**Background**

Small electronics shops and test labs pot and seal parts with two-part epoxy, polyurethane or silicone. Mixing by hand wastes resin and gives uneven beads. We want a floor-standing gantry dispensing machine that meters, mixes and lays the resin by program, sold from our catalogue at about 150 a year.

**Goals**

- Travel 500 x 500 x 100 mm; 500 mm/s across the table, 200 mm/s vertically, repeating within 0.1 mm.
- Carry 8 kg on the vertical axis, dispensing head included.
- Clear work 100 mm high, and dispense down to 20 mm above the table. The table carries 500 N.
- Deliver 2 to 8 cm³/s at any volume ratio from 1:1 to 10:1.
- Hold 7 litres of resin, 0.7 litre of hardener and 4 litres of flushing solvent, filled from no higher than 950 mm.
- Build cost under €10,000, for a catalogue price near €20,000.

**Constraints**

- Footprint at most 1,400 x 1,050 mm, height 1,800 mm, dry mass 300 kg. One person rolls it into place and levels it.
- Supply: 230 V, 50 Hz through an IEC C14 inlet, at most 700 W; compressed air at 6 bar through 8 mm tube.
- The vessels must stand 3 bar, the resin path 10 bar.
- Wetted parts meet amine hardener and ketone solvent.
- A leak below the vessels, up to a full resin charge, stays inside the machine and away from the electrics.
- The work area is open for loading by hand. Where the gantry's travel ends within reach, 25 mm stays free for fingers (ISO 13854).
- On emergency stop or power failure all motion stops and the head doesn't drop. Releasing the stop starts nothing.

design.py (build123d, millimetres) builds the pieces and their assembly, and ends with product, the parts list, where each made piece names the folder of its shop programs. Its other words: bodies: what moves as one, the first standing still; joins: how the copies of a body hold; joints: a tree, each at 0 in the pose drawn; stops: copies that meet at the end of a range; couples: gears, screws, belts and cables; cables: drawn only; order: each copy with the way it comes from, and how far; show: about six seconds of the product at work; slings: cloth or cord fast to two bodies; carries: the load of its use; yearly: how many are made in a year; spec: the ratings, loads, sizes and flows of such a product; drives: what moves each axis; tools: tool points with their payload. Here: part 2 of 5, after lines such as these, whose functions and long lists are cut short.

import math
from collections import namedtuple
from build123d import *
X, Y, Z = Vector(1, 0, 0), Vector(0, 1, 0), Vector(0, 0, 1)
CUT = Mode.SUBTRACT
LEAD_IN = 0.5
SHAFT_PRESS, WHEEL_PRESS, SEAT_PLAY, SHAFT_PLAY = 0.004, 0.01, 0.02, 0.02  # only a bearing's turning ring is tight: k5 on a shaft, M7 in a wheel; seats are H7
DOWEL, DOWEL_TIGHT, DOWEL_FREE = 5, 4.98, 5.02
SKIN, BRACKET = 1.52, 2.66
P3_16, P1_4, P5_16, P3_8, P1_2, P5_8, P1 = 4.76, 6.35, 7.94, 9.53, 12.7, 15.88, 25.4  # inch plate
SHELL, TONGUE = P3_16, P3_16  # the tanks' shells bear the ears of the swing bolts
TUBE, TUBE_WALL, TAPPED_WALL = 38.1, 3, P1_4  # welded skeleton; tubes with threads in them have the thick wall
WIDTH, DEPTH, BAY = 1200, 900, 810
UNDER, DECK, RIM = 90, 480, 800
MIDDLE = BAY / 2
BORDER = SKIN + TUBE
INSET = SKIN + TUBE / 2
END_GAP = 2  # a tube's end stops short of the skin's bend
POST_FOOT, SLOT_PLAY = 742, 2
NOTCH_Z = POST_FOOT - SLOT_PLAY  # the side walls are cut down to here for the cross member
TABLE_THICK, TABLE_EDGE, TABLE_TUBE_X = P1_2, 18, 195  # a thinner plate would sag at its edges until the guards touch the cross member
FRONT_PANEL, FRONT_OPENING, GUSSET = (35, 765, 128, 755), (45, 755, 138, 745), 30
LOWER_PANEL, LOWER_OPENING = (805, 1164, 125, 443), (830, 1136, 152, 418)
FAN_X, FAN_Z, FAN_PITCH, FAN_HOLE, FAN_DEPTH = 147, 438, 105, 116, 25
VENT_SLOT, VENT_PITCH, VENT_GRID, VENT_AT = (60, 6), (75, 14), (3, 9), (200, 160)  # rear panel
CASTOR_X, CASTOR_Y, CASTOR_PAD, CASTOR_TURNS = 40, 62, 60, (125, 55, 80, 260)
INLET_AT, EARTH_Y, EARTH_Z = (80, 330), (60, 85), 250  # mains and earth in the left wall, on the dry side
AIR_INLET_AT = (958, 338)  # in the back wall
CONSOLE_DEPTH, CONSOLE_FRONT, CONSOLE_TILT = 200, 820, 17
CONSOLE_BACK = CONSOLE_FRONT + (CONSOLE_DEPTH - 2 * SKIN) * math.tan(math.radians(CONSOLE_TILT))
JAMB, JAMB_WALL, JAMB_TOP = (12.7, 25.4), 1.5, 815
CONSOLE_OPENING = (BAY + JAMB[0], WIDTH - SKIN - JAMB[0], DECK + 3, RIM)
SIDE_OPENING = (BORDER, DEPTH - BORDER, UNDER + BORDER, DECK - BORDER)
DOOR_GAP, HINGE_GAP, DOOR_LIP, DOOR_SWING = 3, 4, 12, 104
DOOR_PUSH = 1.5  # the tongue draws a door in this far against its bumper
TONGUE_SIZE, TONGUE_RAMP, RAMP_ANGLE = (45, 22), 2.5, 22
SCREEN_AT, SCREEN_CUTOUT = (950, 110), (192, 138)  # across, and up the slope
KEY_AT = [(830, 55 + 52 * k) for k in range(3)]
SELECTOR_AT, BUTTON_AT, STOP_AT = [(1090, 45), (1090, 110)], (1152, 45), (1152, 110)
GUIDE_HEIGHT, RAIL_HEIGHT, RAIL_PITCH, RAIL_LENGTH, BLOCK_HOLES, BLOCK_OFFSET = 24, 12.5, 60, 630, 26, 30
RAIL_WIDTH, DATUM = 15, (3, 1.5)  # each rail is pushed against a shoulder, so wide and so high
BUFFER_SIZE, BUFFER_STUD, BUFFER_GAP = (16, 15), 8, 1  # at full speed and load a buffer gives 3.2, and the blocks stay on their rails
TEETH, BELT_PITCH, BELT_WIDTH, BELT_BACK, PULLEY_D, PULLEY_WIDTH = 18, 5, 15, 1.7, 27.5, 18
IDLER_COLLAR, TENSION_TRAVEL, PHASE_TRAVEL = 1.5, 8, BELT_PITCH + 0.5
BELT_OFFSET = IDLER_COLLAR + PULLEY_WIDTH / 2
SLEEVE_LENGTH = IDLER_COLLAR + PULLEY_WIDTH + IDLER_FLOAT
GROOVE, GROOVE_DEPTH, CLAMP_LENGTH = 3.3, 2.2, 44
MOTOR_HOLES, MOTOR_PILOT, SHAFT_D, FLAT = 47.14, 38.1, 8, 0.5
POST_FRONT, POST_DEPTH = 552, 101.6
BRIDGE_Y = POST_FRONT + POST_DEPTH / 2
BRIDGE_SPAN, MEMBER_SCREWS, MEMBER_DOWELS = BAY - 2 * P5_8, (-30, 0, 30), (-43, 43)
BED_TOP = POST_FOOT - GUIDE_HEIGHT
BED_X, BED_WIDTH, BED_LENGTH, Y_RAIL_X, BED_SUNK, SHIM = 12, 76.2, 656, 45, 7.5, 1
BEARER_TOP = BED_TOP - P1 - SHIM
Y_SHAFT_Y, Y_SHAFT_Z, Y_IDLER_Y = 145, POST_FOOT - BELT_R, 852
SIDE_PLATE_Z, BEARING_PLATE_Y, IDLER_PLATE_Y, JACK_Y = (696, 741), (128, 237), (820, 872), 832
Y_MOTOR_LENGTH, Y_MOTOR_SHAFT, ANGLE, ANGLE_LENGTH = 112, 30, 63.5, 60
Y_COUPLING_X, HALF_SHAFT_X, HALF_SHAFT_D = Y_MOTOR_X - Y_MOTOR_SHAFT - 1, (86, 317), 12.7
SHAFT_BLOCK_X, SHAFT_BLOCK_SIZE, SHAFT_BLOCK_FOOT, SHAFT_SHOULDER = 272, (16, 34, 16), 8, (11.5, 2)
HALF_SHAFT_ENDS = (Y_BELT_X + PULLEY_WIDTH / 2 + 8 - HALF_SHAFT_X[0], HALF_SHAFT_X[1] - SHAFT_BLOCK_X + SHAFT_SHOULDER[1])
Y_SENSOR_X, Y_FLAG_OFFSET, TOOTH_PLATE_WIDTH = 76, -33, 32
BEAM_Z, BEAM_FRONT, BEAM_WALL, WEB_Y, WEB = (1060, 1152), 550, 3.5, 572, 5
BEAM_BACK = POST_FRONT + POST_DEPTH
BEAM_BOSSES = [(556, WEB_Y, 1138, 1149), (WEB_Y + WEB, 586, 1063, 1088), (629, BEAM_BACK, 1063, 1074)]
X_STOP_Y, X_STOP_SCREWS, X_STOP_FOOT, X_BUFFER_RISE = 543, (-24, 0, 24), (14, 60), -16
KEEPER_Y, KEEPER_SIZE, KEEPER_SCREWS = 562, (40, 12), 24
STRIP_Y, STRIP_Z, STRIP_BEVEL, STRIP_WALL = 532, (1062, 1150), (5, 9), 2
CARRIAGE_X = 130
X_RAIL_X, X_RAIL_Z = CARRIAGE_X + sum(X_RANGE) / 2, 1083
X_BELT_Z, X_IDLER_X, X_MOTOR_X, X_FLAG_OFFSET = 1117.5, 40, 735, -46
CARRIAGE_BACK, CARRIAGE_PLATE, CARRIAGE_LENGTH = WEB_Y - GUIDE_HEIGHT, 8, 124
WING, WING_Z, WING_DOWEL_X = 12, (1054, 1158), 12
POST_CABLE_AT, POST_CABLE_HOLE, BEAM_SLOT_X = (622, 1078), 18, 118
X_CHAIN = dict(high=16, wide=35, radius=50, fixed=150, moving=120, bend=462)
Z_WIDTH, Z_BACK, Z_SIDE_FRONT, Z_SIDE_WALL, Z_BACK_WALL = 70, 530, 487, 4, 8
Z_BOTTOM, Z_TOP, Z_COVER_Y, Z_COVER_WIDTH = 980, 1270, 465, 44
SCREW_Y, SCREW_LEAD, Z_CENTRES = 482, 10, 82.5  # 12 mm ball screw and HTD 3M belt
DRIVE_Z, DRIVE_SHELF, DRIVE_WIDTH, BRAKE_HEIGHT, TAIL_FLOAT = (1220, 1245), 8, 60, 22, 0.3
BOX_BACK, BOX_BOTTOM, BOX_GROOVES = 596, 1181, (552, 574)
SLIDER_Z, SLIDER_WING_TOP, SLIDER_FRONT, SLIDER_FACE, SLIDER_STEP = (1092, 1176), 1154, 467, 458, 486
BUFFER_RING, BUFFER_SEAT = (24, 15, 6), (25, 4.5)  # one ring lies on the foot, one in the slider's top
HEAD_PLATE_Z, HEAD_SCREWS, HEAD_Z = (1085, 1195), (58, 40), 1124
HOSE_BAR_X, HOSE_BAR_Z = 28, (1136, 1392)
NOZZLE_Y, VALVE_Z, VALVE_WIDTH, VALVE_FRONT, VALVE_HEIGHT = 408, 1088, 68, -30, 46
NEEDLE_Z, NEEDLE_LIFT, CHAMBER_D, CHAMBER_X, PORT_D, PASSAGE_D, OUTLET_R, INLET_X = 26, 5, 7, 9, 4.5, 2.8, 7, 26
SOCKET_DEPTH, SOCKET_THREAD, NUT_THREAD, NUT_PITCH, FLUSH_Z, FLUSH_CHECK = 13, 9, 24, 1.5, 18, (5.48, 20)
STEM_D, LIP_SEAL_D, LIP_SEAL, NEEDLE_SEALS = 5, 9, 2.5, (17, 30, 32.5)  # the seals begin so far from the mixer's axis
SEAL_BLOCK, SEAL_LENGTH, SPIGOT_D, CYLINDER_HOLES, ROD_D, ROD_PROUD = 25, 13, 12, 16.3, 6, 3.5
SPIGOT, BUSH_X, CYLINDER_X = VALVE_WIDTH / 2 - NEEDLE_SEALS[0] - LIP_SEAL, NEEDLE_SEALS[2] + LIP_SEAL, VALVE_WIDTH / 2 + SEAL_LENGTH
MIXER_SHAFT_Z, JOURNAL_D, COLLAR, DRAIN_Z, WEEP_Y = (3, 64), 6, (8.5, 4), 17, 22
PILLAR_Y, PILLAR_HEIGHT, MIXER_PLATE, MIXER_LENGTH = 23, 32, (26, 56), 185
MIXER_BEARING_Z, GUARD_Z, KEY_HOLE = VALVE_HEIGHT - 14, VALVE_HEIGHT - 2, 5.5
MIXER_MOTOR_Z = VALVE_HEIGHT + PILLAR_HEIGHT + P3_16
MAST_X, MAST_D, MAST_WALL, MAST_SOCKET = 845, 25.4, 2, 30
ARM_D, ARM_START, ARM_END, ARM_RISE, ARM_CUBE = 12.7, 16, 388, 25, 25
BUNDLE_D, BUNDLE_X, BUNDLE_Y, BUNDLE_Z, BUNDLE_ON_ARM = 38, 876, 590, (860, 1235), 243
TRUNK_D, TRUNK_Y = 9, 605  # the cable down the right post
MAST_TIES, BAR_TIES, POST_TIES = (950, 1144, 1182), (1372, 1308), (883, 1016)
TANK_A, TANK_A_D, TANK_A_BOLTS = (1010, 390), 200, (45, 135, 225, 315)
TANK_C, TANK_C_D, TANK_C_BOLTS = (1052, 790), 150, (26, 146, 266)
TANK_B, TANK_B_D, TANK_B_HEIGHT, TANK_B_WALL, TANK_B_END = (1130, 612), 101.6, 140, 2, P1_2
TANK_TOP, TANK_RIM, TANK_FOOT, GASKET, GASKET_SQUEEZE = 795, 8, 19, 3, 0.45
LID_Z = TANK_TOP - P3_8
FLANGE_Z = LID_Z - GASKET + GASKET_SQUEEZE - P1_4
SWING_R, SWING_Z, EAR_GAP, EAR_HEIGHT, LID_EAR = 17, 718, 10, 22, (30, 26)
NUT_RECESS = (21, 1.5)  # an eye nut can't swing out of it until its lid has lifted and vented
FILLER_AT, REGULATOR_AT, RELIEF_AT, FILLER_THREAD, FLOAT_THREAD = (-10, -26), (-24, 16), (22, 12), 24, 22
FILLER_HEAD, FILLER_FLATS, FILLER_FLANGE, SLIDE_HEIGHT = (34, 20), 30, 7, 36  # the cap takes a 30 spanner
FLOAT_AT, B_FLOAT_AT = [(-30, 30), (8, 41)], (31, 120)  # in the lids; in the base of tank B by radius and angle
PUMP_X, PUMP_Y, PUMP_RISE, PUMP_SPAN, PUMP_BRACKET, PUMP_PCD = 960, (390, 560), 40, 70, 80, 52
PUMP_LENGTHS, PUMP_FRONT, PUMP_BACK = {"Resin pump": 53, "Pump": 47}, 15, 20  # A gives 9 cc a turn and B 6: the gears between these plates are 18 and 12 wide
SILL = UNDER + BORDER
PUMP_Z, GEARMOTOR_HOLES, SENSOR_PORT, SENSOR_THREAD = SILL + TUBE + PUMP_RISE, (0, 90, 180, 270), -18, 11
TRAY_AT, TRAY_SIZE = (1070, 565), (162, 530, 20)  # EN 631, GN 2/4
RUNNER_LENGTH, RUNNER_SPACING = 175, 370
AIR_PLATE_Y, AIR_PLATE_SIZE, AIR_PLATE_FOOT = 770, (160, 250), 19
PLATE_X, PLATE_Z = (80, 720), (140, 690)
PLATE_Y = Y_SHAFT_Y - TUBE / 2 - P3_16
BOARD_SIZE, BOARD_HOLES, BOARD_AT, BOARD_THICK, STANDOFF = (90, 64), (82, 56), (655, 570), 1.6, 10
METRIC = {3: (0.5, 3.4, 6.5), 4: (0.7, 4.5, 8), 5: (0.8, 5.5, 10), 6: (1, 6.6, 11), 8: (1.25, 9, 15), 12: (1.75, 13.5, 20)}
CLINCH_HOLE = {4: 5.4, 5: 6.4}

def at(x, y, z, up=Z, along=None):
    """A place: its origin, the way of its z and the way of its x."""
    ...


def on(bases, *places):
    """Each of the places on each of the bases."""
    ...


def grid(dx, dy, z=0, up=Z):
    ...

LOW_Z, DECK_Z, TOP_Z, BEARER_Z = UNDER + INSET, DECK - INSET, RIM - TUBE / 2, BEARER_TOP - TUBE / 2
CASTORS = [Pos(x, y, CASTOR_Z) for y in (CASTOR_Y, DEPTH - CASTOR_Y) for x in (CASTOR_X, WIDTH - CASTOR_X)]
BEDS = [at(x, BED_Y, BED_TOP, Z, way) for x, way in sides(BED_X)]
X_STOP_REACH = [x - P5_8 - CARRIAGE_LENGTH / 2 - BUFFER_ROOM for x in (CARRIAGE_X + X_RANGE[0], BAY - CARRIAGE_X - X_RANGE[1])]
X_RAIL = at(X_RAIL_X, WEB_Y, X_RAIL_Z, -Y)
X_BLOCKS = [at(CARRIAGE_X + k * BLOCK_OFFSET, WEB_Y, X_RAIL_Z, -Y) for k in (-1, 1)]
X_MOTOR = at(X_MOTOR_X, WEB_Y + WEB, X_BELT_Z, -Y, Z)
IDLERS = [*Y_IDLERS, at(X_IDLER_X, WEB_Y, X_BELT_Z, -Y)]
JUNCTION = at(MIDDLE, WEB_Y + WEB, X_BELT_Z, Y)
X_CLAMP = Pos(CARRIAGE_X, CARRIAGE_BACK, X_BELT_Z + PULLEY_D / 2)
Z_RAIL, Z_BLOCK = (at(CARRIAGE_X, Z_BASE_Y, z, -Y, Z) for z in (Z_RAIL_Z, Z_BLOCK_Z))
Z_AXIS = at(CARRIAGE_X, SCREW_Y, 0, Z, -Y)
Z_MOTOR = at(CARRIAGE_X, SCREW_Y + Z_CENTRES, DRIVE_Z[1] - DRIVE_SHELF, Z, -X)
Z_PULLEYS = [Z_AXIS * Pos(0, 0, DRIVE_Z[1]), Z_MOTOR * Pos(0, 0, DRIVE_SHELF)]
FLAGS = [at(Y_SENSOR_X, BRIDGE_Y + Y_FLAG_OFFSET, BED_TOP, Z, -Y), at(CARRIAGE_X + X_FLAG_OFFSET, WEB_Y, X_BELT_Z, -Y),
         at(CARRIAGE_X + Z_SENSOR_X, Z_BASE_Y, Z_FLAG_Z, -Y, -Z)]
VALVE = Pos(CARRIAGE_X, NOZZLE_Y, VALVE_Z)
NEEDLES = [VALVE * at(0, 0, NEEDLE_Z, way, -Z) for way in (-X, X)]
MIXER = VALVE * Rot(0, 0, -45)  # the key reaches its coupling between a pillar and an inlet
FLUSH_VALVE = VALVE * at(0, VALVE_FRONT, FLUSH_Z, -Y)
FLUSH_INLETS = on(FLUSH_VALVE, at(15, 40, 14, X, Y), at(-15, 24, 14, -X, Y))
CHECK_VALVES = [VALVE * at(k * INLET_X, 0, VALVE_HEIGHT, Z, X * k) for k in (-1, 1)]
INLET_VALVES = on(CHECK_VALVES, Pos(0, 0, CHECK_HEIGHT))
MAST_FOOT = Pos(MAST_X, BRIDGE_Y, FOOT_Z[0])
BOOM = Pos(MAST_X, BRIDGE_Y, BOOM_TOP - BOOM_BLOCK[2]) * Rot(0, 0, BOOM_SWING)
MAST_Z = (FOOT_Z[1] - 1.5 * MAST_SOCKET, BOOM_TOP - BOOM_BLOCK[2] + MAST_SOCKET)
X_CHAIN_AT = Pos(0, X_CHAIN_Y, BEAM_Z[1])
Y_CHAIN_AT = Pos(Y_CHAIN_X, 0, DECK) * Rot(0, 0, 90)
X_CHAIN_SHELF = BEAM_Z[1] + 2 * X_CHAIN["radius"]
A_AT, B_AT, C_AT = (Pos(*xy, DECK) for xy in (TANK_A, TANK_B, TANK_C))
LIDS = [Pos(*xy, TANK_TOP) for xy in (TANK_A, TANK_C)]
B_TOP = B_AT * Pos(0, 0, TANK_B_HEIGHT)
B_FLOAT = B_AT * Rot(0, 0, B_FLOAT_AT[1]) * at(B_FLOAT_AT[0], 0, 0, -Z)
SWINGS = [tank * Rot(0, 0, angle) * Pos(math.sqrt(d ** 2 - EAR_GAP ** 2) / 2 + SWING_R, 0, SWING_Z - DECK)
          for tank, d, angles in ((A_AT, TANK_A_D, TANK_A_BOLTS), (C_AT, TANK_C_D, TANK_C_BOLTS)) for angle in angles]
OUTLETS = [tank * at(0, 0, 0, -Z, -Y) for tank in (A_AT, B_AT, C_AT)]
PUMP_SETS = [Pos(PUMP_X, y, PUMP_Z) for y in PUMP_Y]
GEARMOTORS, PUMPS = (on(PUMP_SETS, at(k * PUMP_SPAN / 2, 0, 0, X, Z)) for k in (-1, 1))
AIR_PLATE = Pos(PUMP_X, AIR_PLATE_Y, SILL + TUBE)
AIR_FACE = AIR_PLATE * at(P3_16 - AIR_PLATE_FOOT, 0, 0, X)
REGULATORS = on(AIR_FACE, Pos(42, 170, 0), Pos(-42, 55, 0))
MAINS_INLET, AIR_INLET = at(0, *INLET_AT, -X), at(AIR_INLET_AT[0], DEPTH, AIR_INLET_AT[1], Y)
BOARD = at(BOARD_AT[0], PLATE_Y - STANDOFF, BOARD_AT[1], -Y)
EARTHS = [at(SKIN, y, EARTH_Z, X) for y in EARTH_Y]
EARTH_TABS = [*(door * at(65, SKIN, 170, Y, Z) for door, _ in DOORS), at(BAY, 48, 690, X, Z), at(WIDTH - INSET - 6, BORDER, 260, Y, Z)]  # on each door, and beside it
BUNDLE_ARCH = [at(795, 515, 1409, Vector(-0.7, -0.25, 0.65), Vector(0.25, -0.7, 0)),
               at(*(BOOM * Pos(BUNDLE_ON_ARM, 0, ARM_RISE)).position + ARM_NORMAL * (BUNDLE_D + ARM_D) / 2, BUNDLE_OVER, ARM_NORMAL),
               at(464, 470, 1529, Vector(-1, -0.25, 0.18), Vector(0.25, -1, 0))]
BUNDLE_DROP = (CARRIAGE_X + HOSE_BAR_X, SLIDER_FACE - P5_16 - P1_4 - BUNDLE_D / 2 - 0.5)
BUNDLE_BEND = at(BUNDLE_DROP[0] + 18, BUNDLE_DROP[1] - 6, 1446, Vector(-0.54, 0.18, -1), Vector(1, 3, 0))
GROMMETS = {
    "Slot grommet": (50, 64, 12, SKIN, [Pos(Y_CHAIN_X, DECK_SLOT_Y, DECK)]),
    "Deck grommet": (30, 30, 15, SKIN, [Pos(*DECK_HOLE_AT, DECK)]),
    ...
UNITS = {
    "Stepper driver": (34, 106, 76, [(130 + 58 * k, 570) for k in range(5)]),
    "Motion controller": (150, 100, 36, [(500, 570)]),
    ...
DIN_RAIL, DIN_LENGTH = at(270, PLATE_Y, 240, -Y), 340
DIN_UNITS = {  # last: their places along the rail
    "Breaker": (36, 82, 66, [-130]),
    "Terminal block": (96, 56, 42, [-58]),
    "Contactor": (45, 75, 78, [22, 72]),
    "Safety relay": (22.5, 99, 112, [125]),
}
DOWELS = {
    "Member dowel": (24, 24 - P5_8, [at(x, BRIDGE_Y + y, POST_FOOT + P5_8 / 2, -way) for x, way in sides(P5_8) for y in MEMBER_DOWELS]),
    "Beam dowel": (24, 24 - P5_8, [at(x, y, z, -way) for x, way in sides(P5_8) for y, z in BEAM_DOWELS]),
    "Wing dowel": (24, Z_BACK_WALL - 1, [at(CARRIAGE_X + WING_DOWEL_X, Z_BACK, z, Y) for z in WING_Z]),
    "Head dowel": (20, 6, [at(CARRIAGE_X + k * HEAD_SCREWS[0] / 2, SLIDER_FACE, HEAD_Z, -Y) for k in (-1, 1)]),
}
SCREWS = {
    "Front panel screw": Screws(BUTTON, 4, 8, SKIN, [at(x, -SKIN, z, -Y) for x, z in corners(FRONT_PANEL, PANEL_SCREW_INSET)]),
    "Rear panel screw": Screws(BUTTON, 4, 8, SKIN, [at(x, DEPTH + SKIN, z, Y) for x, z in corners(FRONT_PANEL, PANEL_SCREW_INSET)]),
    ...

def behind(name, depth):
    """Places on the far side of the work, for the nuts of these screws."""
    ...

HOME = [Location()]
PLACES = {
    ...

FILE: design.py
    "Beam": [Pos(P5_8, WEB_Y, BEAM_Z[0])], "Cover strip": [Pos(0, STRIP_Y, sum(STRIP_Z) / 2)], "Back cover": [at(MIDDLE, BEAM_BACK + SKIN, sum(BEAM_Z) / 2, -Y)],
    "Junction box": [JUNCTION], "X rail": [X_RAIL], "X block": X_BLOCKS, "X stator": [X_MOTOR], "X rotor": [X_MOTOR], "X belt": [at(X_IDLER_X, WEB_Y - BELT_OFFSET, X_BELT_Z, -Y)],
    "Carriage": [Pos(CARRIAGE_X, CARRIAGE_BACK, sum(WING_Z) / 2)], "Belt clamp": [X_CLAMP], "Clamp cap": [X_CLAMP],
    "Chain nut": behind("X chain screw", 1.5 + BEAM_WALL) + behind("X chain end screw", 1.5 + BRACKET),
    "X chain": [X_CHAIN_AT], "Y chain": [Y_CHAIN_AT], "Chain bracket": [Pos(X_CHAIN["moving"], BOX_BACK, X_CHAIN_SHELF)],
    "Mast foot": [MAST_FOOT], "Mast": [Pos(MAST_X, BRIDGE_Y, MAST_Z[0])], "Boom block": [BOOM],
    "Arm": [BOOM * at(ARM_START, 0, ARM_RISE, X)], "Arm end": [BOOM * at(ARM_END - ARM_CUBE, 0, ARM_RISE, X)],
    # Z module
    "Z body": [Pos(CARRIAGE_X, Z_BACK, Z_BOTTOM + P3_8)], "Z foot": [Pos(CARRIAGE_X, SCREW_Y, Z_BOTTOM)], "Drive block": [Pos(CARRIAGE_X, SCREW_Y, DRIVE_Z[0])],
    "Z cover": [Pos(CARRIAGE_X, Z_COVER_Y, Z_BOTTOM)], "Motor box": [Pos(CARRIAGE_X, BOX_BACK, Z_TOP)],
    "Z rail": [Z_RAIL], "Z block": [Z_BLOCK], "Slider": [Pos(CARRIAGE_X, SCREW_Y, SLIDER_Z[0])],
    "Ball screw": [Z_AXIS * Pos(0, 0, DRIVE_Z[0] - BRAKE_HEIGHT)], "Ball nut": [Pos(CARRIAGE_X, SCREW_Y, SLIDER_Z[0])],
    "Brake body": [Pos(CARRIAGE_X, SCREW_Y, DRIVE_Z[0])], "Brake hub": [Z_AXIS * Pos(0, 0, DRIVE_Z[0])],
    **dict.fromkeys(("Spindle bearing inner", "Spindle bearing outer"), on(Z_AXIS, Pos(0, 0, DRIVE_Z[0]), Pos(0, 0, DRIVE_Z[0] + 7))),
    **dict.fromkeys(("Tail bearing inner", "Tail bearing outer"), on(Z_AXIS, Pos(0, 0, Z_BOTTOM + P3_8 - TAIL_FLOAT - 6))),
    "Spindle spacer": [Z_AXIS * Pos(0, 0, DRIVE_Z[0] + 2 * 7)], "Buffer ring": [Z_AXIS * Pos(0, 0, Z_BOTTOM + P3_8)], "Z stator": [Z_MOTOR], "Z rotor": [Z_MOTOR], "Z pulley": Z_PULLEYS,
    "Top buffer": [Z_AXIS * Pos(0, 0, SLIDER_Z[1] - BUFFER_SEAT[1])],
    "Spindle washer": [Z_PULLEYS[0] * Pos(0, 0, 19)], "Z belt": [at(CARRIAGE_X, SCREW_Y, DRIVE_Z[1] + 13.5, Z, Y)],
    # Head
    "Head plate": [at(CARRIAGE_X, SLIDER_FACE, HEAD_PLATE_Z[0], -Y)], "Hose bar": [at(CARRIAGE_X + HOSE_BAR_X, SLIDER_FACE - P5_16, HOSE_BAR_Z[0], -Y)],
    "Valve body": [VALVE], "Needle": NEEDLES, "Seal housing": on(NEEDLES, Pos(0, 0, VALVE_WIDTH / 2)),
    **dict.fromkeys(("Cylinder barrel", "Cylinder rod"), on(NEEDLES, Pos(0, 0, CYLINDER_X))), "Gland bush": on(NEEDLES, Pos(0, 0, BUSH_X)),
    "Needle seal": on(NEEDLES, at(0, 0, NEEDLE_SEALS[0] + LIP_SEAL, -Z), *(Pos(0, 0, z) for z in NEEDLE_SEALS[1:])), "Shaft seal": [MIXER * Pos(0, 0, SOCKET_DEPTH)],
    "Housing seal": on(NEEDLES, Pos(0, 0, VALVE_WIDTH / 2 - 1.3)), "Face seal": [FLUSH_VALVE * Pos(0, 0, 0.6)], "Tube seal": [MIXER * Pos(0, 0, SOCKET_DEPTH - 0.6)],
    "Air elbow": [VALVE * at(k * (CYLINDER_X + x), 0, NEEDLE_Z - SEAL_BLOCK / 2, -Z, Y) for k in (-1, 1) for x in (5.5, 18.5)],
    "Mixer shaft": [MIXER], "Mixer coupling": [MIXER * Pos(0, 0, MIXER_SHAFT_Z[1] + 1)], **dict.fromkeys(("Mixer guard", "Mixer spacer"), [MIXER * Pos(0, 0, GUARD_Z)]),
    **dict.fromkeys(("Mixer bearing inner", "Mixer bearing outer"), on(MIXER, Pos(0, 0, MIXER_BEARING_Z), Pos(0, 0, MIXER_BEARING_Z + 6))),
    "Pillar": on(VALVE, *(Pos(0, y, VALVE_HEIGHT) for y in (-PILLAR_Y, PILLAR_Y))), "Mixer plate": [VALVE * Pos(0, 0, MIXER_MOTOR_Z - P3_16)],
    "Mixer stator": [VALVE * Pos(0, 0, MIXER_MOTOR_Z)], "Mixer armature": [MIXER * Pos(0, 0, MIXER_MOTOR_Z)],
    "Mixing tube": [MIXER], "Mixing rotor": [MIXER], "Mixer nut": [MIXER],
    "Flush valve": [FLUSH_VALVE], "Flush cylinder": [FLUSH_VALVE], "Flush fitting": on(FLUSH_VALVE, *(at(x, 112, 14, Y) for x in (-7, 7))),
    "Flush inlet": FLUSH_INLETS, "Flush check": [FLUSH_VALVE * Pos(0, 0, -FLUSH_CHECK[1])],
    "Check valve": CHECK_VALVES, "Inlet valve": INLET_VALVES, "Inlet lever": INLET_VALVES, "Inlet nut": INLET_VALVES,
    # Vessels
    "Tank A base": [A_AT], "Tank A shell": [A_AT * Pos(0, 0, P1_4)], "Tank A flange": [Pos(*TANK_A, FLANGE_Z)],
    "Tank A gasket": [Pos(*TANK_A, FLANGE_Z + P1_4)], "Tank A lid": [Pos(*TANK_A, LID_Z)],
    "Tank C base": [C_AT], "Tank C shell": [C_AT * Pos(0, 0, P1_4)], "Tank C flange": [Pos(*TANK_C, FLANGE_Z)],
    "Tank C gasket": [Pos(*TANK_C, FLANGE_Z + P1_4)], "Tank C lid": [Pos(*TANK_C, LID_Z)],
    "Tank ear": on(SWINGS, at(0, -EAR_GAP / 2, 0, -Y), at(0, EAR_GAP / 2 + P3_16, 0, -Y)), "Swing bolt": SWINGS,
    "Swing nut": behind("Swing pin", EAR_GAP + 2 * P3_16), "Eye nut": on(SWINGS, Pos(0, 0, TANK_TOP - NUT_RECESS[1] - SWING_Z)),
    "Tank B base": [B_AT], "Tank B shell": [B_AT * Pos(0, 0, TANK_B_END)], "Tank B top": [B_TOP],
    "Filler cap": [B_TOP * Pos(*FILLER_AT, 0)], "Filler seal": [B_TOP * Pos(*FILLER_AT, 0.75)],
    "Slide valve": [B_TOP * Pos(*REGULATOR_AT, 0)], **dict.fromkeys(("Tank regulator", "Regulator knob"), [B_TOP * Pos(*REGULATOR_AT, SLIDE_HEIGHT)]),
    "Relief valve": [*on(LIDS, Rot(0, 0, 30)), B_TOP * Pos(*RELIEF_AT, 0) * Rot(0, 0, -30)],
    "Lid valve": [lid * Rot(0, 0, turn) * Pos(45, 0, 0) for lid, turn in zip(LIDS, (80, 210))],
    "Float switch": [lid * Pos(*xy, 0) for lid, xy in zip(LIDS, FLOAT_AT)], "Tank B float": [B_FLOAT],
    "Outlet valve": OUTLETS, "Strainer": on(OUTLETS[:2], Pos(0, 0, 50)),
    # Pumps, air and electrics
    "Pump bracket": PUMP_SETS, "Gearmotor case": GEARMOTORS, "Gearmotor output": GEARMOTORS,
    **{f"{name} {part}": [pump] for name, pump in zip(PUMP_LENGTHS, PUMPS) for part in ("body", "shaft")},
    "Pump nut": [place for name, long in PUMP_LENGTHS.items() for place in behind(f"{name} screw", long + P3_16)],
    "Pressure sensor": [pump * Pos(0, SENSOR_PORT, long) for pump, long in zip(PUMPS, PUMP_LENGTHS.values())],
    "Pump coupling": on(GEARMOTORS, Pos(0, 0, PUMP_SPAN / 2)), "Drip tray": [Pos(*TRAY_AT, SILL)],
    "Air plate": [AIR_PLATE], "Air regulator": REGULATORS[:1], "Flush regulator": REGULATORS[1:], "Valve manifold": [AIR_FACE * Pos(-42, 150, 0)],
    "Air inlet": [AIR_INLET], "Air inlet nut": [AIR_INLET * at(0, 0, -SKIN, -Z)], "Mains inlet": [MAINS_INLET],
    "Electrical plate": [at(0, PLATE_Y + P3_16, 0, -Y)], "DIN rail": [DIN_RAIL],
    **{name: [at(x, PLATE_Y, z, -Y) for x, z in spots] for name, (*_, spots) in UNITS.items()},
    **{name: [DIN_RAIL * Pos(x, 0, 0) for x in spots] for name, (*_, spots) in DIN_UNITS.items()},
    "Earth stud": on(EARTHS, Pos(0, 0, -SKIN)), "Earth lug": EARTHS, "Earth nut": on(EARTHS, Pos(0, 0, 0.8)), "Earth tab": EARTH_TABS,
    **{name: places for name, (*_, places) in GROMMETS.items()},
    "Mast tie": [Pos(BUNDLE_X, BUNDLE_Y, z) for z in MAST_TIES], "Arm tie": [BUNDLE_ARCH[1]], "Bundle tie": [*BUNDLE_ARCH[::2], BUNDLE_BEND],
    "Bar tie": [Pos(*BUNDLE_DROP, z) for z in BAR_TIES], "Post tie": [Pos(BAY + TRUNK_D / 2 + 0.5, TRUNK_Y, z) for z in POST_TIES],
    "Output board": [BOARD], "Board spacer": on(BOARD, *grid(*BOARD_HOLES, -STANDOFF)),
}


# Features that many pieces have; each works on the part that is being built


def block(x, y, z, mode=Mode.ADD):
    """A box between two values on each axis; a single number is a width about zero."""
    spans = [span if isinstance(span, tuple) else (-span / 2, span / 2) for span in (x, y, z)]
    with Locations(tuple(sum(span) / 2 for span in spans)):
        Box(*(abs(b - a) for a, b in spans), mode=mode)


def rod(d, z0, z1, places=HOME, mode=Mode.ADD):
    with Locations(*on(places, Pos(0, 0, (z0 + z1) / 2))):
        Cylinder(d / 2, abs(z1 - z0), mode=mode)


def bore(d, z0, z1, places=HOME):
    rod(d, z0, z1, places, CUT)


def seat(d, depth, place, lead=LEAD_IN):
    """A bearing seat or socket under the place, with its lead-in."""
    bore(d, -depth, 0, place)
    with Locations(*on(place, Pos(0, 0, -lead / 2))):
        Cone(d / 2, d / 2 + lead, lead, mode=CUT)


def hexagon(flats, z0, z1, mode=Mode.ADD):
    with BuildSketch(Plane.XY.offset(z0)) as section:
        RegularPolygon(flats / 2, 6, major_radius=False)
    extrude(section.sketch, z1 - z0, mode=mode)


def spanner_flats(flats, z0, z1):
    """Six flats on a turned piece; one faces +x."""
    with BuildSketch(Plane.XY.offset(z0)) as section:
        Circle(flats)
        RegularPolygon(flats / 2, 6, major_radius=False, rotation=30, mode=CUT)
    extrude(section.sketch, z1 - z0, mode=CUT)


def turned(*points, mode=Mode.ADD):
    """A body of revolution about z through these (diameter, z) corners."""
    with BuildSketch(Plane.XZ) as section:
        Polygon(*((d / 2, z) for d, z in points), align=None)
    revolve(section.sketch, Axis.Z, mode=mode)


def keyed_bore(d, z0, z1, depth=FLAT):
    """A bore with one flat, toward +x."""
    with BuildSketch(Plane.XY.offset(z0)) as section:
        Circle(d / 2)
        with Locations((d - depth, 0)):
            Rectangle(d, d, mode=CUT)
    extrude(section.sketch, z1 - z0, mode=CUT)


def flat(d, z0, z1, depth=FLAT):
    block((d / 2 - depth, d), d, (z0, z1), CUT)


def fold(start, end, out, up, thick, leg=0, angle=90):
    """A bend of one thickness' radius and the leg behind it. start to end is the sheet's edge, on the face that it folds toward."""
    start, end = Vector(start), Vector(end)
    with BuildSketch(Plane(start + up * thick, x_dir=out, z_dir=out.cross(up))) as section:
        with BuildLine():
            inner, outer = (CenterArc((0, 0), k * thick, -90, angle) for k in (1, 2))
            way = inner % 1 * leg
            Line(inner @ 0, outer @ 0)
            Polyline(inner @ 1, *((inner @ 1 + way, outer @ 1 + way) if leg else ()), outer @ 1)
        make_face()
    extrude(section.sketch, (end - start).length, dir=(end - start).normalized())


def tray(length, width, height, up):
    """A sheet whose inner face lies at z = 0, with a lip of that overall height on all four sides."""
    x, y = length / 2 - 2 * SKIN, width / 2 - 2 * SKIN
    block(2 * x, 2 * y, (0, -SKIN * up.Z))
    for k in (-1, 1):
        fold((-x + SKIN, k * y, 0), (x - SKIN, k * y, 0), Y * k, up, SKIN, height - 2 * SKIN)
        fold((k * x, -y + SKIN, 0), (k * x, y - SKIN, 0), X * k, up, SKIN, height - 2 * SKIN)


def window(box, mode=Mode.ADD, radius=0):
    x0, x1, y0, y1 = box
    with Locations(((x0 + x1) / 2, (y0 + y1) / 2)):
        if radius:
            RectangleRounded(x1 - x0, y1 - y0, radius, mode=mode)
        else:
            Rectangle(x1 - x0, y1 - y0, mode=mode)


def opening(long, wide, corner, mode=Mode.ADD):
    if long == wide == 2 * corner:
        Circle(corner, mode=mode)
    elif wide == 2 * corner:
        SlotOverall(long, wide, mode=mode)
    else:
        RectangleRounded(long, wide, corner, mode=mode)


def cable_way(piece, name):
    *hole, wall, _ = GROMMETS[name]
    for place in within(piece, name):
        with BuildSketch(Plane(place)) as section:
            opening(*hole)
        extrude(section.sketch, -wall, mode=CUT)


def within(piece, *names):
    """The places of the named copies, as the first copy of the piece sees them."""
    return [PLACES[piece][0].inverse() * place for name in names for place in PLACES[name]]


def clearance(piece, *names, sunk=0, through=0):
    """Plain holes for these screws; sunk: counterbored that deep."""
    for name in names:
        screws = SCREWS[name]
        _, hole, counterbore = METRIC[screws.size]
        bore(hole, -max(screws.grip, through), 0, within(piece, name))
        if sunk:
            bore(counterbore, 0, sunk, within(piece, name))


def threaded(size, pitch, start, end, places):
    """A blind tapped hole, drilled on for the tap's lead."""
    bore(size, -end, -start, places)
    bore(round(size - pitch, 1), -end - 2.5 * pitch, -end, places)


def tapped(piece, *names, through=0):
    """Tapped holes for these screws: blind, or through a wall of that thickness."""
    for name in names:
        _, size, length, grip, _ = SCREWS[name]
        if through:
            bore(size, -grip - through, -grip, within(piece, name))
        else:
            threaded(size, METRIC[size][0], grip, length + 1.6 * METRIC[size][0], within(piece, name))


def dowelled(piece, d, *names):
    """Reamed holes for these dowels; a blind one is drilled on for the reamer's lead."""
    for name in names:
        length = DOWELS[name][0]
        bore(d, -1, length + 1, within(piece, name))
        bore(DOWEL - 0.1, -1.6, length + 1.6, within(piece, name))


def buffer_hole(piece):
    threaded(6, METRIC[6][0], 0, BUFFER_STUD + 1.6, within(piece, "Buffer"))


# Skeleton


def tube(length, wall=TUBE_WALL):
    with BuildSketch(Plane.YZ) as section:
        RectangleRounded(TUBE, TUBE, wall + 1)
        RectangleRounded(TUBE - 2 * wall, TUBE - 2 * wall, 1, mode=CUT)
    extrude(section.sketch, length)


def make_base_tube():
    with BuildPart() as part:
        tube(WIDTH - 2 * (SKIN + END_GAP))
    return part.part


def make_cross_tube():
    with BuildPart() as part:
        tube(DEPTH - 2 * BORDER)
    return part.part


def make_pump_tube():
    with BuildPart() as part:
        tube(DEPTH - 2 * (SKIN + END_GAP), TAPPED_WALL)
        tapped("Pump tube", "Pump bracket screw", "Air plate screw", through=TAPPED_WALL)
    return part.part


def make_runner():
    """The drip tray slides out on two of them, level with the sill."""
    with BuildPart() as part:
        tube(RUNNER_LENGTH)
    return part.part


def make_rail_tube():
    with BuildPart() as part:
        tube(DEPTH - 2 * BORDER, TAPPED_WALL)
        tapped("Rail tube", "Bed screw", through=TAPPED_WALL)
    return part.part


def make_table_tube():
    with BuildPart() as part:
        tube(DEPTH - 2 * BORDER)
        clearance("Table tube", "Table screw")
        bore(11, TUBE - 2 * TUBE_WALL, TUBE, within("Table tube", "Table screw"))  # the way in for screw and driver
    return part.part


def make_plate_tube():
    with BuildPart() as part:
        tube(BAY - 2 * SKIN, TAPPED_WALL)
        tapped("Plate tube", "Plate screw", through=TAPPED_WALL)
    return part.part


def make_motor_tube():
    with BuildPart() as part:
        tube(BAY - 2 * BORDER, TAPPED_WALL)
        tapped("Motor tube", "Plate screw", "Angle screw", "Shaft block screw", through=TAPPED_WALL)
    return part.part


def make_upright():
    with BuildPart() as part:
        tube(RIM - TUBE - UNDER - BORDER)
    return part.part


def make_short_upright():
    with BuildPart() as part:
        tube(DECK - UNDER - 2 * BORDER)
    return part.part


def make_deck_tube():
    with BuildPart() as part:
        tube(WIDTH - BAY - END_GAP)
    return part.part


def make_top_tube():
    with BuildPart() as part:
        tube(BAY - 2 * SKIN - END_GAP)
    return part.part


def make_jamb():
    with BuildPart() as part:
        with BuildSketch(Plane.YZ):
            RectangleRounded(JAMB[1], JAMB[0], JAMB_WALL + 1)
            RectangleRounded(JAMB[1] - 2 * JAMB_WALL, JAMB[0] - 2 * JAMB_WALL, 1, mode=CUT)
        extrude(amount=JAMB_TOP - DECK)
    return part.part


def make_castor_pad():
    with BuildPart() as part:
        with BuildSketch():
            RectangleRounded(CASTOR_PAD, CASTOR_PAD, 5)
            Circle(12 / 2, mode=CUT)  # M12 for the castor's stem
        extrude(amount=P1_2)
    return part.part


# Skins, panels and doors


def service_opening():
    with BuildSketch() as hole:
        window(FRONT_OPENING)
        chamfer(hole.vertices(), GUSSET)
    return hole.sketch


def make_front_skin():
    """The front and the right side, in one sheet."""
    bend = 2 * SKIN
    with BuildPart() as part:
        with BuildSketch(Plane.XZ):
            window((0, WIDTH - bend, UNDER, RIM))
            window((BAY - SKIN, WIDTH - bend, RIM, CONSOLE_FRONT))
            add(service_opening(), mode=CUT)
            window(LOWER_OPENING, CUT, 5)
            window(CONSOLE_OPENING, CUT)
        extrude(amount=-SKIN)
        fold((WIDTH - bend, SKIN, UNDER), (WIDTH - bend, SKIN, CONSOLE_FRONT), X, Y, SKIN)
        with BuildSketch(Plane.YZ.offset(WIDTH)):
            Polygon((bend, UNDER), (DEPTH, UNDER), (DEPTH, DECK), (CONSOLE_DEPTH, DECK), (CONSOLE_DEPTH, CONSOLE_BACK), (bend, CONSOLE_FRONT), align=None)
            window(SIDE_OPENING, CUT)
        extrude(amount=-SKIN)
        bore(CLINCH_HOLE[4], -SKIN, 0, within("Front skin", "Front clinch nut"))
        bore(METRIC[4][1], -SKIN, 0, within("Front skin", "Panel nut"))
    return part.part


def make_back_skin():
    """The back and the left side, in one sheet"""
    bend = 2 * SKIN
    with BuildPart() as part:
        with BuildSketch(Plane.XZ.offset(-DEPTH)):
            window((bend, BAY, UNDER, RIM))
            window((BAY, WIDTH - SKIN, UNDER, DECK))
            add(service_opening(), mode=CUT)
            with Locations(AIR_INLET_AT):
                Circle(16.5 / 2, mode=CUT)
        extrude(amount=SKIN)
        fold((bend, DEPTH - SKIN, UNDER), (bend, DEPTH - SKIN, RIM), -X, -Y, SKIN)
        with BuildSketch(Plane.YZ):
            window((SKIN, DEPTH - bend, UNDER, RIM))
            window((CONSOLE_DEPTH, DEPTH - BORDER, NOTCH_Z, RIM), CUT)
            with Locations(INLET_AT):
                RectangleRounded(28, 48, 2, mode=CUT)  # IEC 60320 C14 module
        extrude(amount=SKIN)
        bore(CLINCH_HOLE[4], -SKIN, 0, within("Back skin", "Back clinch nut"))
        bore(4, 0, SKIN, within("Back skin", "Earth stud"))
    return part.part


def make_floor():
    """Welded tight to the pads and tubes round the pump bay, it makes a bund of 10 litres there"""
    with BuildPart() as part:
        with BuildSketch():
            window((SKIN, WIDTH - SKIN, SKIN, DEPTH - SKIN), radius=2)
            with Locations(*(tuple(castor.position)[:2] for castor in CASTORS)):
                RectangleRounded(CASTOR_PAD + 0.2, CASTOR_PAD + 0.2, 5.1, mode=CUT)
        extrude(amount=SKIN)
    return part.part


def make_deck():
    with BuildPart() as part:
        with BuildSketch() as outline:
            window((BAY - SKIN, WIDTH - SKIN, SKIN, DEPTH - SKIN))
            fillet(outline.vertices().group_by(Axis.X)[-1], 2)
            window((BAY - INSET, BAY, BORDER + 1, DEPTH - BORDER - 1))
            with Locations(TANK_A, TANK_B, TANK_C):
                Circle(15, mode=CUT)  # outlets
            with Locations(B_AT * Rot(0, 0, B_FLOAT_AT[1]) * Pos(B_FLOAT_AT[0] / 2, 0, -DECK)):
                SlotCenterToCenter(B_FLOAT_AT[0], 36, mode=CUT)
        extrude(amount=SKIN)
        cable_way("Deck", "Slot grommet")
        cable_way("Deck", "Deck grommet")
        clearance("Deck", "Tank A screw", "Tank B screw", "Tank C screw")
        bore(CLINCH_HOLE[4], -SKIN, 0, within("Deck", "Deck clinch nut"))
    return part.part


def make_inner_wall():
    """The wall between table and deck, and the console's left side."""
    with BuildPart() as part:
        with BuildSketch(Plane.YZ):
            Polygon((SKIN, DECK), (DEPTH - SKIN, DECK), (DEPTH - SKIN, RIM), (CONSOLE_DEPTH, RIM), (CONSOLE_DEPTH, CONSOLE_BACK),
                    (2 * SKIN, CONSOLE_FRONT), (SKIN, CONSOLE_FRONT), align=None)
            window((CONSOLE_DEPTH, DEPTH - BORDER, NOTCH_Z, RIM), CUT)
        extrude(amount=SKIN)
        cable_way("Inner wall", "Hatch grommet")
    return part.part


def make_bulkhead():
    """It laps the tubes between the control gear and the pump bay"""
    with BuildPart() as part:
        with BuildSketch(Plane.YZ):
            window((INSET, DEPTH - INSET, SILL + 1, DECK_Z))
            window((BORDER + 1, DEPTH - BORDER - 1, LOW_Z, DECK_Z))
            window((Y_SHAFT_Y - TUBE / 2 - 0.3, Y_SHAFT_Y + TUBE / 2 + 0.3, LOW_Z, SILL + TUBE + 0.3), CUT)
        extrude(amount=SKIN)
        cable_way("Bulkhead", "Cable entry")
    return part.part


def make_console_hood():
    """The sloping top and the back of the console; y runs up the slope."""
    turn, tilt = math.radians(90 + CONSOLE_TILT), math.radians(CONSOLE_TILT)
    top = (CONSOLE_DEPTH - 2 * SKIN) / math.cos(tilt) - 2 * SKIN * math.tan(turn / 2)
    leg = CONSOLE_BACK - DECK - 2 * SKIN * math.tan(turn / 2)
    with BuildPart() as part:
        with BuildSketch() as outline:
            window((BAY, WIDTH - SKIN, -SKIN, top))
            chamfer(outline.vertices().group_by(Axis.Y)[0].sort_by(Axis.X)[-1], 2)
            with Locations(SCREEN_AT):
                Rectangle(*SCREEN_CUTOUT, mode=CUT)
            with Locations(*KEY_AT):
                Circle(16.2 / 2, mode=CUT)
            with Locations(*SELECTOR_AT, BUTTON_AT, STOP_AT):
                Circle(22.3 / 2, mode=CUT)  # IEC 60947-5-1 D22
        extrude(amount=-SKIN)
        fold((BAY, top, -SKIN), (WIDTH - SKIN, top, -SKIN), Y, -Z, SKIN, leg, 90 + CONSOLE_TILT)
    return part.part


def make_front_panel():
    with BuildPart() as part:
        with BuildSketch():
            window(FRONT_PANEL, radius=3)
            with Locations((FAN_X, FAN_Z)):
                Circle(FAN_HOLE / 2, mode=CUT)
        extrude(amount=SKIN)
        clearance("Front panel", "Front panel screw", "Fan screw")
    return part.part

def make_rear_panel():
    with BuildPart() as part:
        with BuildSketch():
            window(FRONT_PANEL, radius=3)
            with Locations((MIDDLE + VENT_AT[0], FAN_Z + VENT_AT[1])), GridLocations(*VENT_PITCH, *VENT_GRID):
                SlotOverall(*VENT_SLOT, mode=CUT)
        extrude(amount=SKIN)
        clearance("Rear panel", "Rear panel screw")
    return part.part


def make_lower_panel():
    with BuildPart() as part:
        with BuildSketch():
            window(LOWER_PANEL, radius=3)
        extrude(amount=SKIN)
        bore(4, 0, SKIN, within("Lower panel", "Panel stud"))
    return part.part


def door(name, hole):
    """A flush leaf with three lips; x runs from the hinge jamb, y into the cabinet."""
    right, top = hole[1] - hole[0] - DOOR_GAP - 2 * SKIN, hole[3] - hole[2] - DOOR_GAP - 2 * SKIN
    bottom, leg = DOOR_GAP + 2 * SKIN, DOOR_LIP - DOOR_PUSH - 2 * SKIN
    block((HINGE_GAP, right), (0, SKIN), (bottom, top))
    fold((right, SKIN, bottom + SKIN), (right, SKIN, top - SKIN), X, Y, SKIN, leg)
    for z, way in ((bottom, -Z), (top, Z)):
        fold((HINGE_GAP, SKIN, z), (right - SKIN, SKIN, z), way, Y, SKIN, leg)
    bore(18.5, -SKIN, 0, within(name, "Latch body"))
    clearance(name, "Latch screw")


def make_console_door():
    with BuildPart() as part:
        door("Console door", CONSOLE_OPENING)
    return part.part


def make_side_door():
    with BuildPart() as part:
        door("Side door", SIDE_OPENING)
    return part.part


def make_door_stop(height=60, reach=16, leg=10):
    with BuildPart() as part:
        block((-reach, -2 * SKIN), (0, SKIN), height)
        fold((-2 * SKIN, SKIN, -height / 2), (-2 * SKIN, SKIN, height / 2), X, Y, SKIN, leg)
    return part.part


def make_latch_tongue(square=8.2):
    """The ramp along its leading edge climbs the stop and draws the door in"""
    reach, half = TONGUE_SIZE[0], TONGUE_SIZE[1] / 2
    with BuildPart() as part:
        with BuildSketch():
            window((-half, reach, -half, half), radius=4)
            Rectangle(square, square, mode=CUT)
        extrude(amount=TONGUE)
        with BuildSketch(Plane.YZ):
            Polygon((-half, TONGUE - TONGUE_RAMP), (TONGUE_RAMP / math.tan(math.radians(RAMP_ANGLE)) - half, TONGUE), (-half, TONGUE), align=None)
        extrude(amount=reach, both=True, mode=CUT)
    return part.part


def make_table_plate():
    with BuildPart() as part:
        with BuildSketch():
            RectangleRounded(BAY - 2 * TABLE_EDGE - 8, DEPTH - 9, 5)
        extrude(amount=TABLE_THICK)
        tapped("Table plate", "Table screw", "Guard screw")
    return part.part


def make_table_cover():
    with BuildPart() as part:
        tray(BAY - 2 * TABLE_EDGE, DEPTH - 1, TABLE_THICK + SKIN, -Z)
    return part.part


def make_side_guard(flange=24):
    """Hangs under the table's edge and shuts the notch down to the cross member's slot."""
    half = DEPTH / 2 - BORDER - END_GAP
    with BuildPart() as part:
        block((2 * SKIN, flange), 2 * half, (-SKIN, 0))
        fold((2 * SKIN, -half, -SKIN), (2 * SKIN, half, -SKIN), -X, -Z, SKIN, RIM - POST_FOOT - P5_8 - SLOT_PLAY - 2 * SKIN)
        clearance("Side guard", "Guard screw")
    return part.part


def make_electrical_plate():
    with BuildPart() as part:
        with BuildSketch():
            window((*PLATE_X, *PLATE_Z), radius=6)
        extrude(amount=P3_16)
        clearance("Electrical plate", "Plate screw")
        tapped("Electrical plate", "DIN rail screw", *(f"{name} screw" for name in UNITS), through=P3_16)
        bore(3, -P3_16, 0, within("Electrical plate", "Board spacer"))
    return part.part


def make_air_plate():
    wide, high = AIR_PLATE_SIZE
    heel = 2 * P3_16 - AIR_PLATE_FOOT
    with BuildPart() as part:
        block((heel, AIR_PLATE_FOOT), wide, (0, P3_16))
        fold((heel, -wide / 2, P3_16), (heel, wide / 2, P3_16), -X, Z, P3_16, high - 2 * P3_16)
        clearance("Air plate", "Air plate screw")
        tapped("Air plate", "Regulator screw", "Manifold screw", through=P3_16)
    return part.part


def make_pump_bracket():
    heel, floor = PUMP_SPAN / 2 - 2 * P3_16, P3_16 - PUMP_RISE
    with BuildPart() as part:
        block(2 * heel, PUMP_BRACKET, (-PUMP_RISE, floor))
        for k in (-1, 1):
            fold((k * heel, -PUMP_BRACKET / 2, floor), (k * heel, PUMP_BRACKET / 2, floor), X * k, Z, P3_16, PUMP_RISE + 34 - 2 * P3_16)
        bore(40.3, -PUMP_SPAN, PUMP_SPAN, at(0, 0, 0, X))  # the pilots of reducer and pump
        clearance("Pump bracket", "Pump bracket screw", "Gearmotor screw", "Resin pump screw")
        bore(METRIC[6][1], 0, PUMP_SPAN, within("Pump bracket", "Gearmotor screw"))  # the driver's way through the other leg
    return part.part


def make_output_board():
    with BuildPart() as part:
        with BuildSketch():
            Rectangle(*BOARD_SIZE)
            with GridLocations(*BOARD_HOLES, 2, 2):
                Circle(3.2 / 2, mode=CUT)
        extrude(amount=BOARD_THICK)
    return part.part


# Y stage


def make_bed():
    """The same end for end, so that it serves both sides."""
    with BuildPart() as part:
        block((0, BED_WIDTH), BED_LENGTH, (-P1, 0))
        block((0, Y_RAIL_X - RAIL_WIDTH / 2 - BED_X), BED_LENGTH, (0, DATUM[1]))
        clearance("Bed", "Bed screw", sunk=BED_SUNK + DATUM[1])
        tapped("Bed", "Y rail screw", "Y sensor screw", "Bearing plate screw", "Idler plate screw")
        bore(14, -P1, 0, BEDS[0].inverse() * FLAGS[0] * Pos(0, -8, 0))  # the driver's way to the flag
    return part.part


def make_buffer_lug(width=30):
    with BuildPart() as part:
        with BuildSketch():
            window((-12, RIM - TUBE - POST_FOOT - P5_8 / 2, -width / 2, width / 2))
            Circle(6 / 2, mode=CUT)  # M6 for the buffer's stud
        extrude(amount=-P3_8)
    return part.part


def side_plate(span, axle_y, top=SIDE_PLATE_Z[1], mode=Mode.ADD):
    window((span[0] - axle_y, span[1] - axle_y, SIDE_PLATE_Z[0] - Y_SHAFT_Z, top - Y_SHAFT_Z), mode, 4)


def make_bearing_plate():
    with BuildPart() as part:
        with BuildSketch():
            side_plate(BEARING_PLATE_Y, Y_SHAFT_Y)
        extrude(amount=P1_2)
        seat(22 + SEAT_PLAY, 7, Pos(0, 0, P1_2))  # bearing 608
        bore(18, 0, P1_2)
        clearance("Bearing plate", "Bearing plate screw")
    return part.part


def make_right_bearing_plate():
    left = make_bearing_plate()
    with BuildPart() as part:
        add(left)
        mirror(about=Plane.XY, mode=Mode.REPLACE)
    return part.part


def make_shaft_block():
    """Carries the inner end of a half shaft, on the same tube as the motor."""
    toe, wide, over = SHAFT_BLOCK_SIZE
    under = BEARER_TOP - Y_SHAFT_Z
    with BuildPart() as part:
        block((under, over), wide, (0, P1_2))
        block((under, under + SHAFT_BLOCK_FOOT), wide, (-toe, 0))
        seat(22 + SEAT_PLAY, 7, at(0, 0, 0, -Z))  # bearing 608
        bore(18, 0, P1_2)
        clearance("Shaft block", "Shaft block screw")
    return part.part


def make_idler_plate():
    """The jack screw in its step pushes the idler along the slot."""
    with BuildPart() as part:
        with BuildSketch() as outline:
            side_plate(IDLER_PLATE_Y, Y_IDLER_Y, BED_TOP)
            side_plate((JACK_Y, IDLER_PLATE_Y[1]), Y_IDLER_Y)
            fillet(outline.vertices().sort_by_distance((JACK_Y - Y_IDLER_Y, BED_TOP - Y_SHAFT_Z))[0], 3.5)
            SlotCenterToCenter(TENSION_TRAVEL, METRIC[5][1], mode=CUT)
        extrude(amount=P1_2)
        clearance("Idler plate", "Idler plate screw")
        tapped("Idler plate", "Jack screw", through=Y_IDLER_Y - JACK_Y - TENSION_TRAVEL / 2)
    return part.part


def make_motor_angle():
    with BuildPart() as part:
        block((0, ANGLE), ANGLE_LENGTH, (0, P1_4))
        block((0, P1_4), ANGLE_LENGTH, (0, ANGLE))
        bore(MOTOR_PILOT + 0.1, 0, P1_4, within("Motor angle", "Y stator"))
        tapped("Motor angle", "Y motor screw", through=P1_4)
        clearance("Motor angle", "Angle screw")
    return part.part


def make_half_shaft():
    """Its outer bearing stops on the spacer beside the pulley, the inner one on the shoulder."""
    length = HALF_SHAFT_X[1] - HALF_SHAFT_X[0]
    journal, neck, stub = HALF_SHAFT_ENDS[0], length - HALF_SHAFT_ENDS[1], SHAFT_BLOCK_X - HALF_SHAFT_X[0]
    tight, free, shoulder = SHAFT_D + SHAFT_PRESS, SHAFT_D - SHAFT_PLAY, SHAFT_SHOULDER[0]
    with BuildPart() as part:
        turned((0, 0), (tight - 2 * LEAD_IN, 0), (tight, LEAD_IN), (tight, journal), (HALF_SHAFT_D, journal), (HALF_SHAFT_D, neck), (shoulder, neck),
               (shoulder, stub), (tight, stub), (tight, stub + 8), (free, stub + 9), (free, length - LEAD_IN), (free - 2 * LEAD_IN, length), (0, length))
        flat(SHAFT_D, journal - 8, journal - 1)
        flat(SHAFT_D, length - 13, length - 6)
    return part.part


def make_idler_sleeve(collar_d=10.5):
    end, d = SLEEVE_LENGTH, SHAFT_D - SHAFT_PLAY
    with BuildPart() as part:
        turned((METRIC[5][1], 0), (collar_d, 0), (collar_d, IDLER_COLLAR), (d, IDLER_COLLAR), (d, end - 0.3), (d - 0.6, end), (METRIC[5][1], end))
    return part.part


def make_cross_member():
    """Each tooth plate shifts a whole pitch in its slots, so that both belts are clamped with the bridge square."""
    with BuildPart() as part:
        block(BRIDGE_SPAN, POST_DEPTH, (0, P5_8))
        with BuildSketch(*(Plane(place) for place in within("Cross member", "Tooth plate screw"))):
            SlotCenterToCenter(PHASE_TRAVEL, METRIC[4][1], rotation=90)
        extrude(amount=-P5_8, mode=CUT)
        clearance("Cross member", "Y block screw", sunk=P5_8)
        tapped("Cross member", "Member screw", "Y flag screw")
        dowelled("Cross member", DOWEL_FREE, "Member dowel")
    return part.part


def tooth_grooves(place, length):
    """Grooves for the teeth of both belt ends; they lie along y, under the place."""
    with BuildSketch(Plane(place)) as grooves:
        with GridLocations(BELT_PITCH, 0, int(CLAMP_LENGTH // BELT_PITCH), 1):
            SlotCenterToCenter(length, GROOVE, rotation=90)
    extrude(grooves.sketch, -GROOVE_DEPTH, mode=CUT)


def make_tooth_plate():
    with BuildPart() as part:
        block(TOOTH_PLATE_WIDTH, CLAMP_LENGTH, (-P5_16, 0))
        tooth_grooves(Rot(0, 0, 90), BELT_WIDTH - 1)
        tapped("Tooth plate", "Tooth plate screw", through=BELT_BACK + P5_16)
    return part.part


def make_home_flag(length=13, foot=12, tip=6):
    under = GUIDE_HEIGHT - SKIN
    with BuildPart() as part:
        block(length, (-foot, -1.5 * SKIN), (under, GUIDE_HEIGHT))
        fold((-length / 2, -1.5 * SKIN, under), (length / 2, -1.5 * SKIN, under), Y, -Z, SKIN, under - SKIN - tip)
        clearance("Home flag", "Y flag screw")
    return part.part


# Bridge


def strip_outline(inset=0):
    """The cover strip's face and bevels, as (y, z) from the middle of its front; inset: on its inner side."""
    back, rise = STRIP_BEVEL
    half = (STRIP_Z[1] - STRIP_Z[0]) / 2
    return [(back + inset, half), (inset, half - rise), (inset, rise - half), (back + inset, -half)]


def post(name):
    nose = [(STRIP_Y - POST_FRONT + y, sum(STRIP_Z) / 2 - POST_FOOT + z) for y, z in strip_outline(STRIP_WALL)]
    top = BEAM_Z[1] - POST_FOOT
    with BuildSketch(Plane.YZ) as outline:
        Polygon((0, 0), (POST_DEPTH, 0), (POST_DEPTH, top), (nose[0][0] + 2, top), *nose, (0, nose[-1][1]), align=None)
        fillet(outline.vertices().group_by(Axis.Y)[1].sort_by(Axis.X)[-1], 7)
    extrude(outline.sketch, P5_8)
    clearance(name, "Member screw", "Beam screw", "X stop screw", sunk=7)
    tapped(name, "Strip screw", "Back cover screw")
    dowelled(name, DOWEL_TIGHT, "Member dowel", "Beam dowel")


def make_left_post():
    with BuildPart() as part:
        post("Left post")
    return part.part


def make_right_post():
    with BuildPart() as part:
        post("Right post")
        bore(POST_CABLE_HOLE, 0, P5_8, at(0, POST_CABLE_AT[0] - POST_FRONT, POST_CABLE_AT[1] - POST_FOOT, X))
        clearance("Right post", "Mast foot screw", sunk=7)
    return part.part


def make_beam():
    """An extrusion: the guide and belt lie ahead of its web, motor and cables behind it."""
    origin = PLACES["Beam"][0].inverse()
    with BuildPart() as part:
        with BuildSketch(Plane.YZ) as section:
            with Locations((-WEB_Y, -BEAM_Z[0])):
                window((BEAM_FRONT, BEAM_BACK, BEAM_Z[0], BEAM_Z[0] + BEAM_WALL))
                window((BEAM_FRONT, BEAM_BACK, BEAM_Z[1] - BEAM_WALL, BEAM_Z[1]))
                window((WEB_Y, WEB_Y + WEB, *BEAM_Z))
                for boss in BEAM_BOSSES:
                    window(boss)
                window((WEB_Y - DATUM[1], WEB_Y, X_RAIL_Z - RAIL_WIDTH / 2 - DATUM[0], X_RAIL_Z - RAIL_WIDTH / 2))
        extrude(amount=BRIDGE_SPAN)
        with BuildSketch(Plane(origin * IDLERS[2])):
            SlotCenterToCenter(TENSION_TRAVEL, METRIC[5][1])
        extrude(amount=-WEB, mode=CUT)
        bore(MOTOR_PILOT + 0.1, 0, WEB, origin * X_MOTOR)
        cable_way("Beam", "Web grommet")
        cable_way("Beam", "Beam grommet")
        with BuildSketch(Plane(origin * Pos(CARRIAGE_X, BEAM_FRONT, BEAM_Z[1]))):  # the key's way to the belt clamp
            RectangleRounded(CLAMP_LENGTH, 10, 3.5)
        extrude(amount=-BEAM_WALL, mode=CUT)
        tapped("Beam", "Beam screw", "X motor screw")
        tapped("Beam", "X rail screw", "X sensor screw", through=16)
        tapped("Beam", "Junction screw", through=WEB)
        clearance("Beam", "X chain screw", "Keeper screw")
        dowelled("Beam", DOWEL_FREE, "Beam dowel")
    return part.part


def x_stop(name, reach):
    """It stands on the post, behind the cover strip, and holds a buffer end on to the carriage"""
    foot, high = X_STOP_FOOT
    with BuildSketch(Plane.XZ) as outline:
        window((0, foot, -high / 2, high / 2))
        window((0, reach, X_BUFFER_RISE - BUFFER_SIZE[0] / 2, X_BUFFER_RISE + BUFFER_SIZE[0] / 2))
        fillet(outline.vertices().filter_by_position(Axis.X, 1, foot + 1), 3)
    extrude(outline.sketch, P1_2 / 2, both=True)
    tapped(name, "X stop screw")
    buffer_hole(name)


def make_left_stop():
    with BuildPart() as part:
        x_stop("Left stop", X_STOP_REACH[0])
    return part.part


def make_right_stop():
    with BuildPart() as part:
        x_stop("Right stop", X_STOP_REACH[1])
    return part.part


def make_belt_keeper():
    """Just clear of the belt over the motor's pulley, it keeps the teeth from jumping"""
    with BuildPart() as part:
        with BuildSketch():
            RectangleRounded(*KEEPER_SIZE, 2)
        extrude(amount=-P3_16)
        tapped("Belt keeper", "Keeper screw", through=P3_16)
    return part.part


def make_cover_strip():
    with BuildPart() as part:
        with BuildSketch(Plane.YZ):
            Polygon(*strip_outline(), *reversed(strip_outline(STRIP_WALL)), align=None)
        extrude(amount=BAY)
        clearance("Cover strip", "Strip screw")
    return part.part


def make_back_cover():
    with BuildPart() as part:
        with BuildSketch():
            RectangleRounded(BAY, BEAM_Z[1] - BEAM_Z[0], 2)
        extrude(amount=SKIN)
        clearance("Back cover", "Back cover screw")
    return part.part
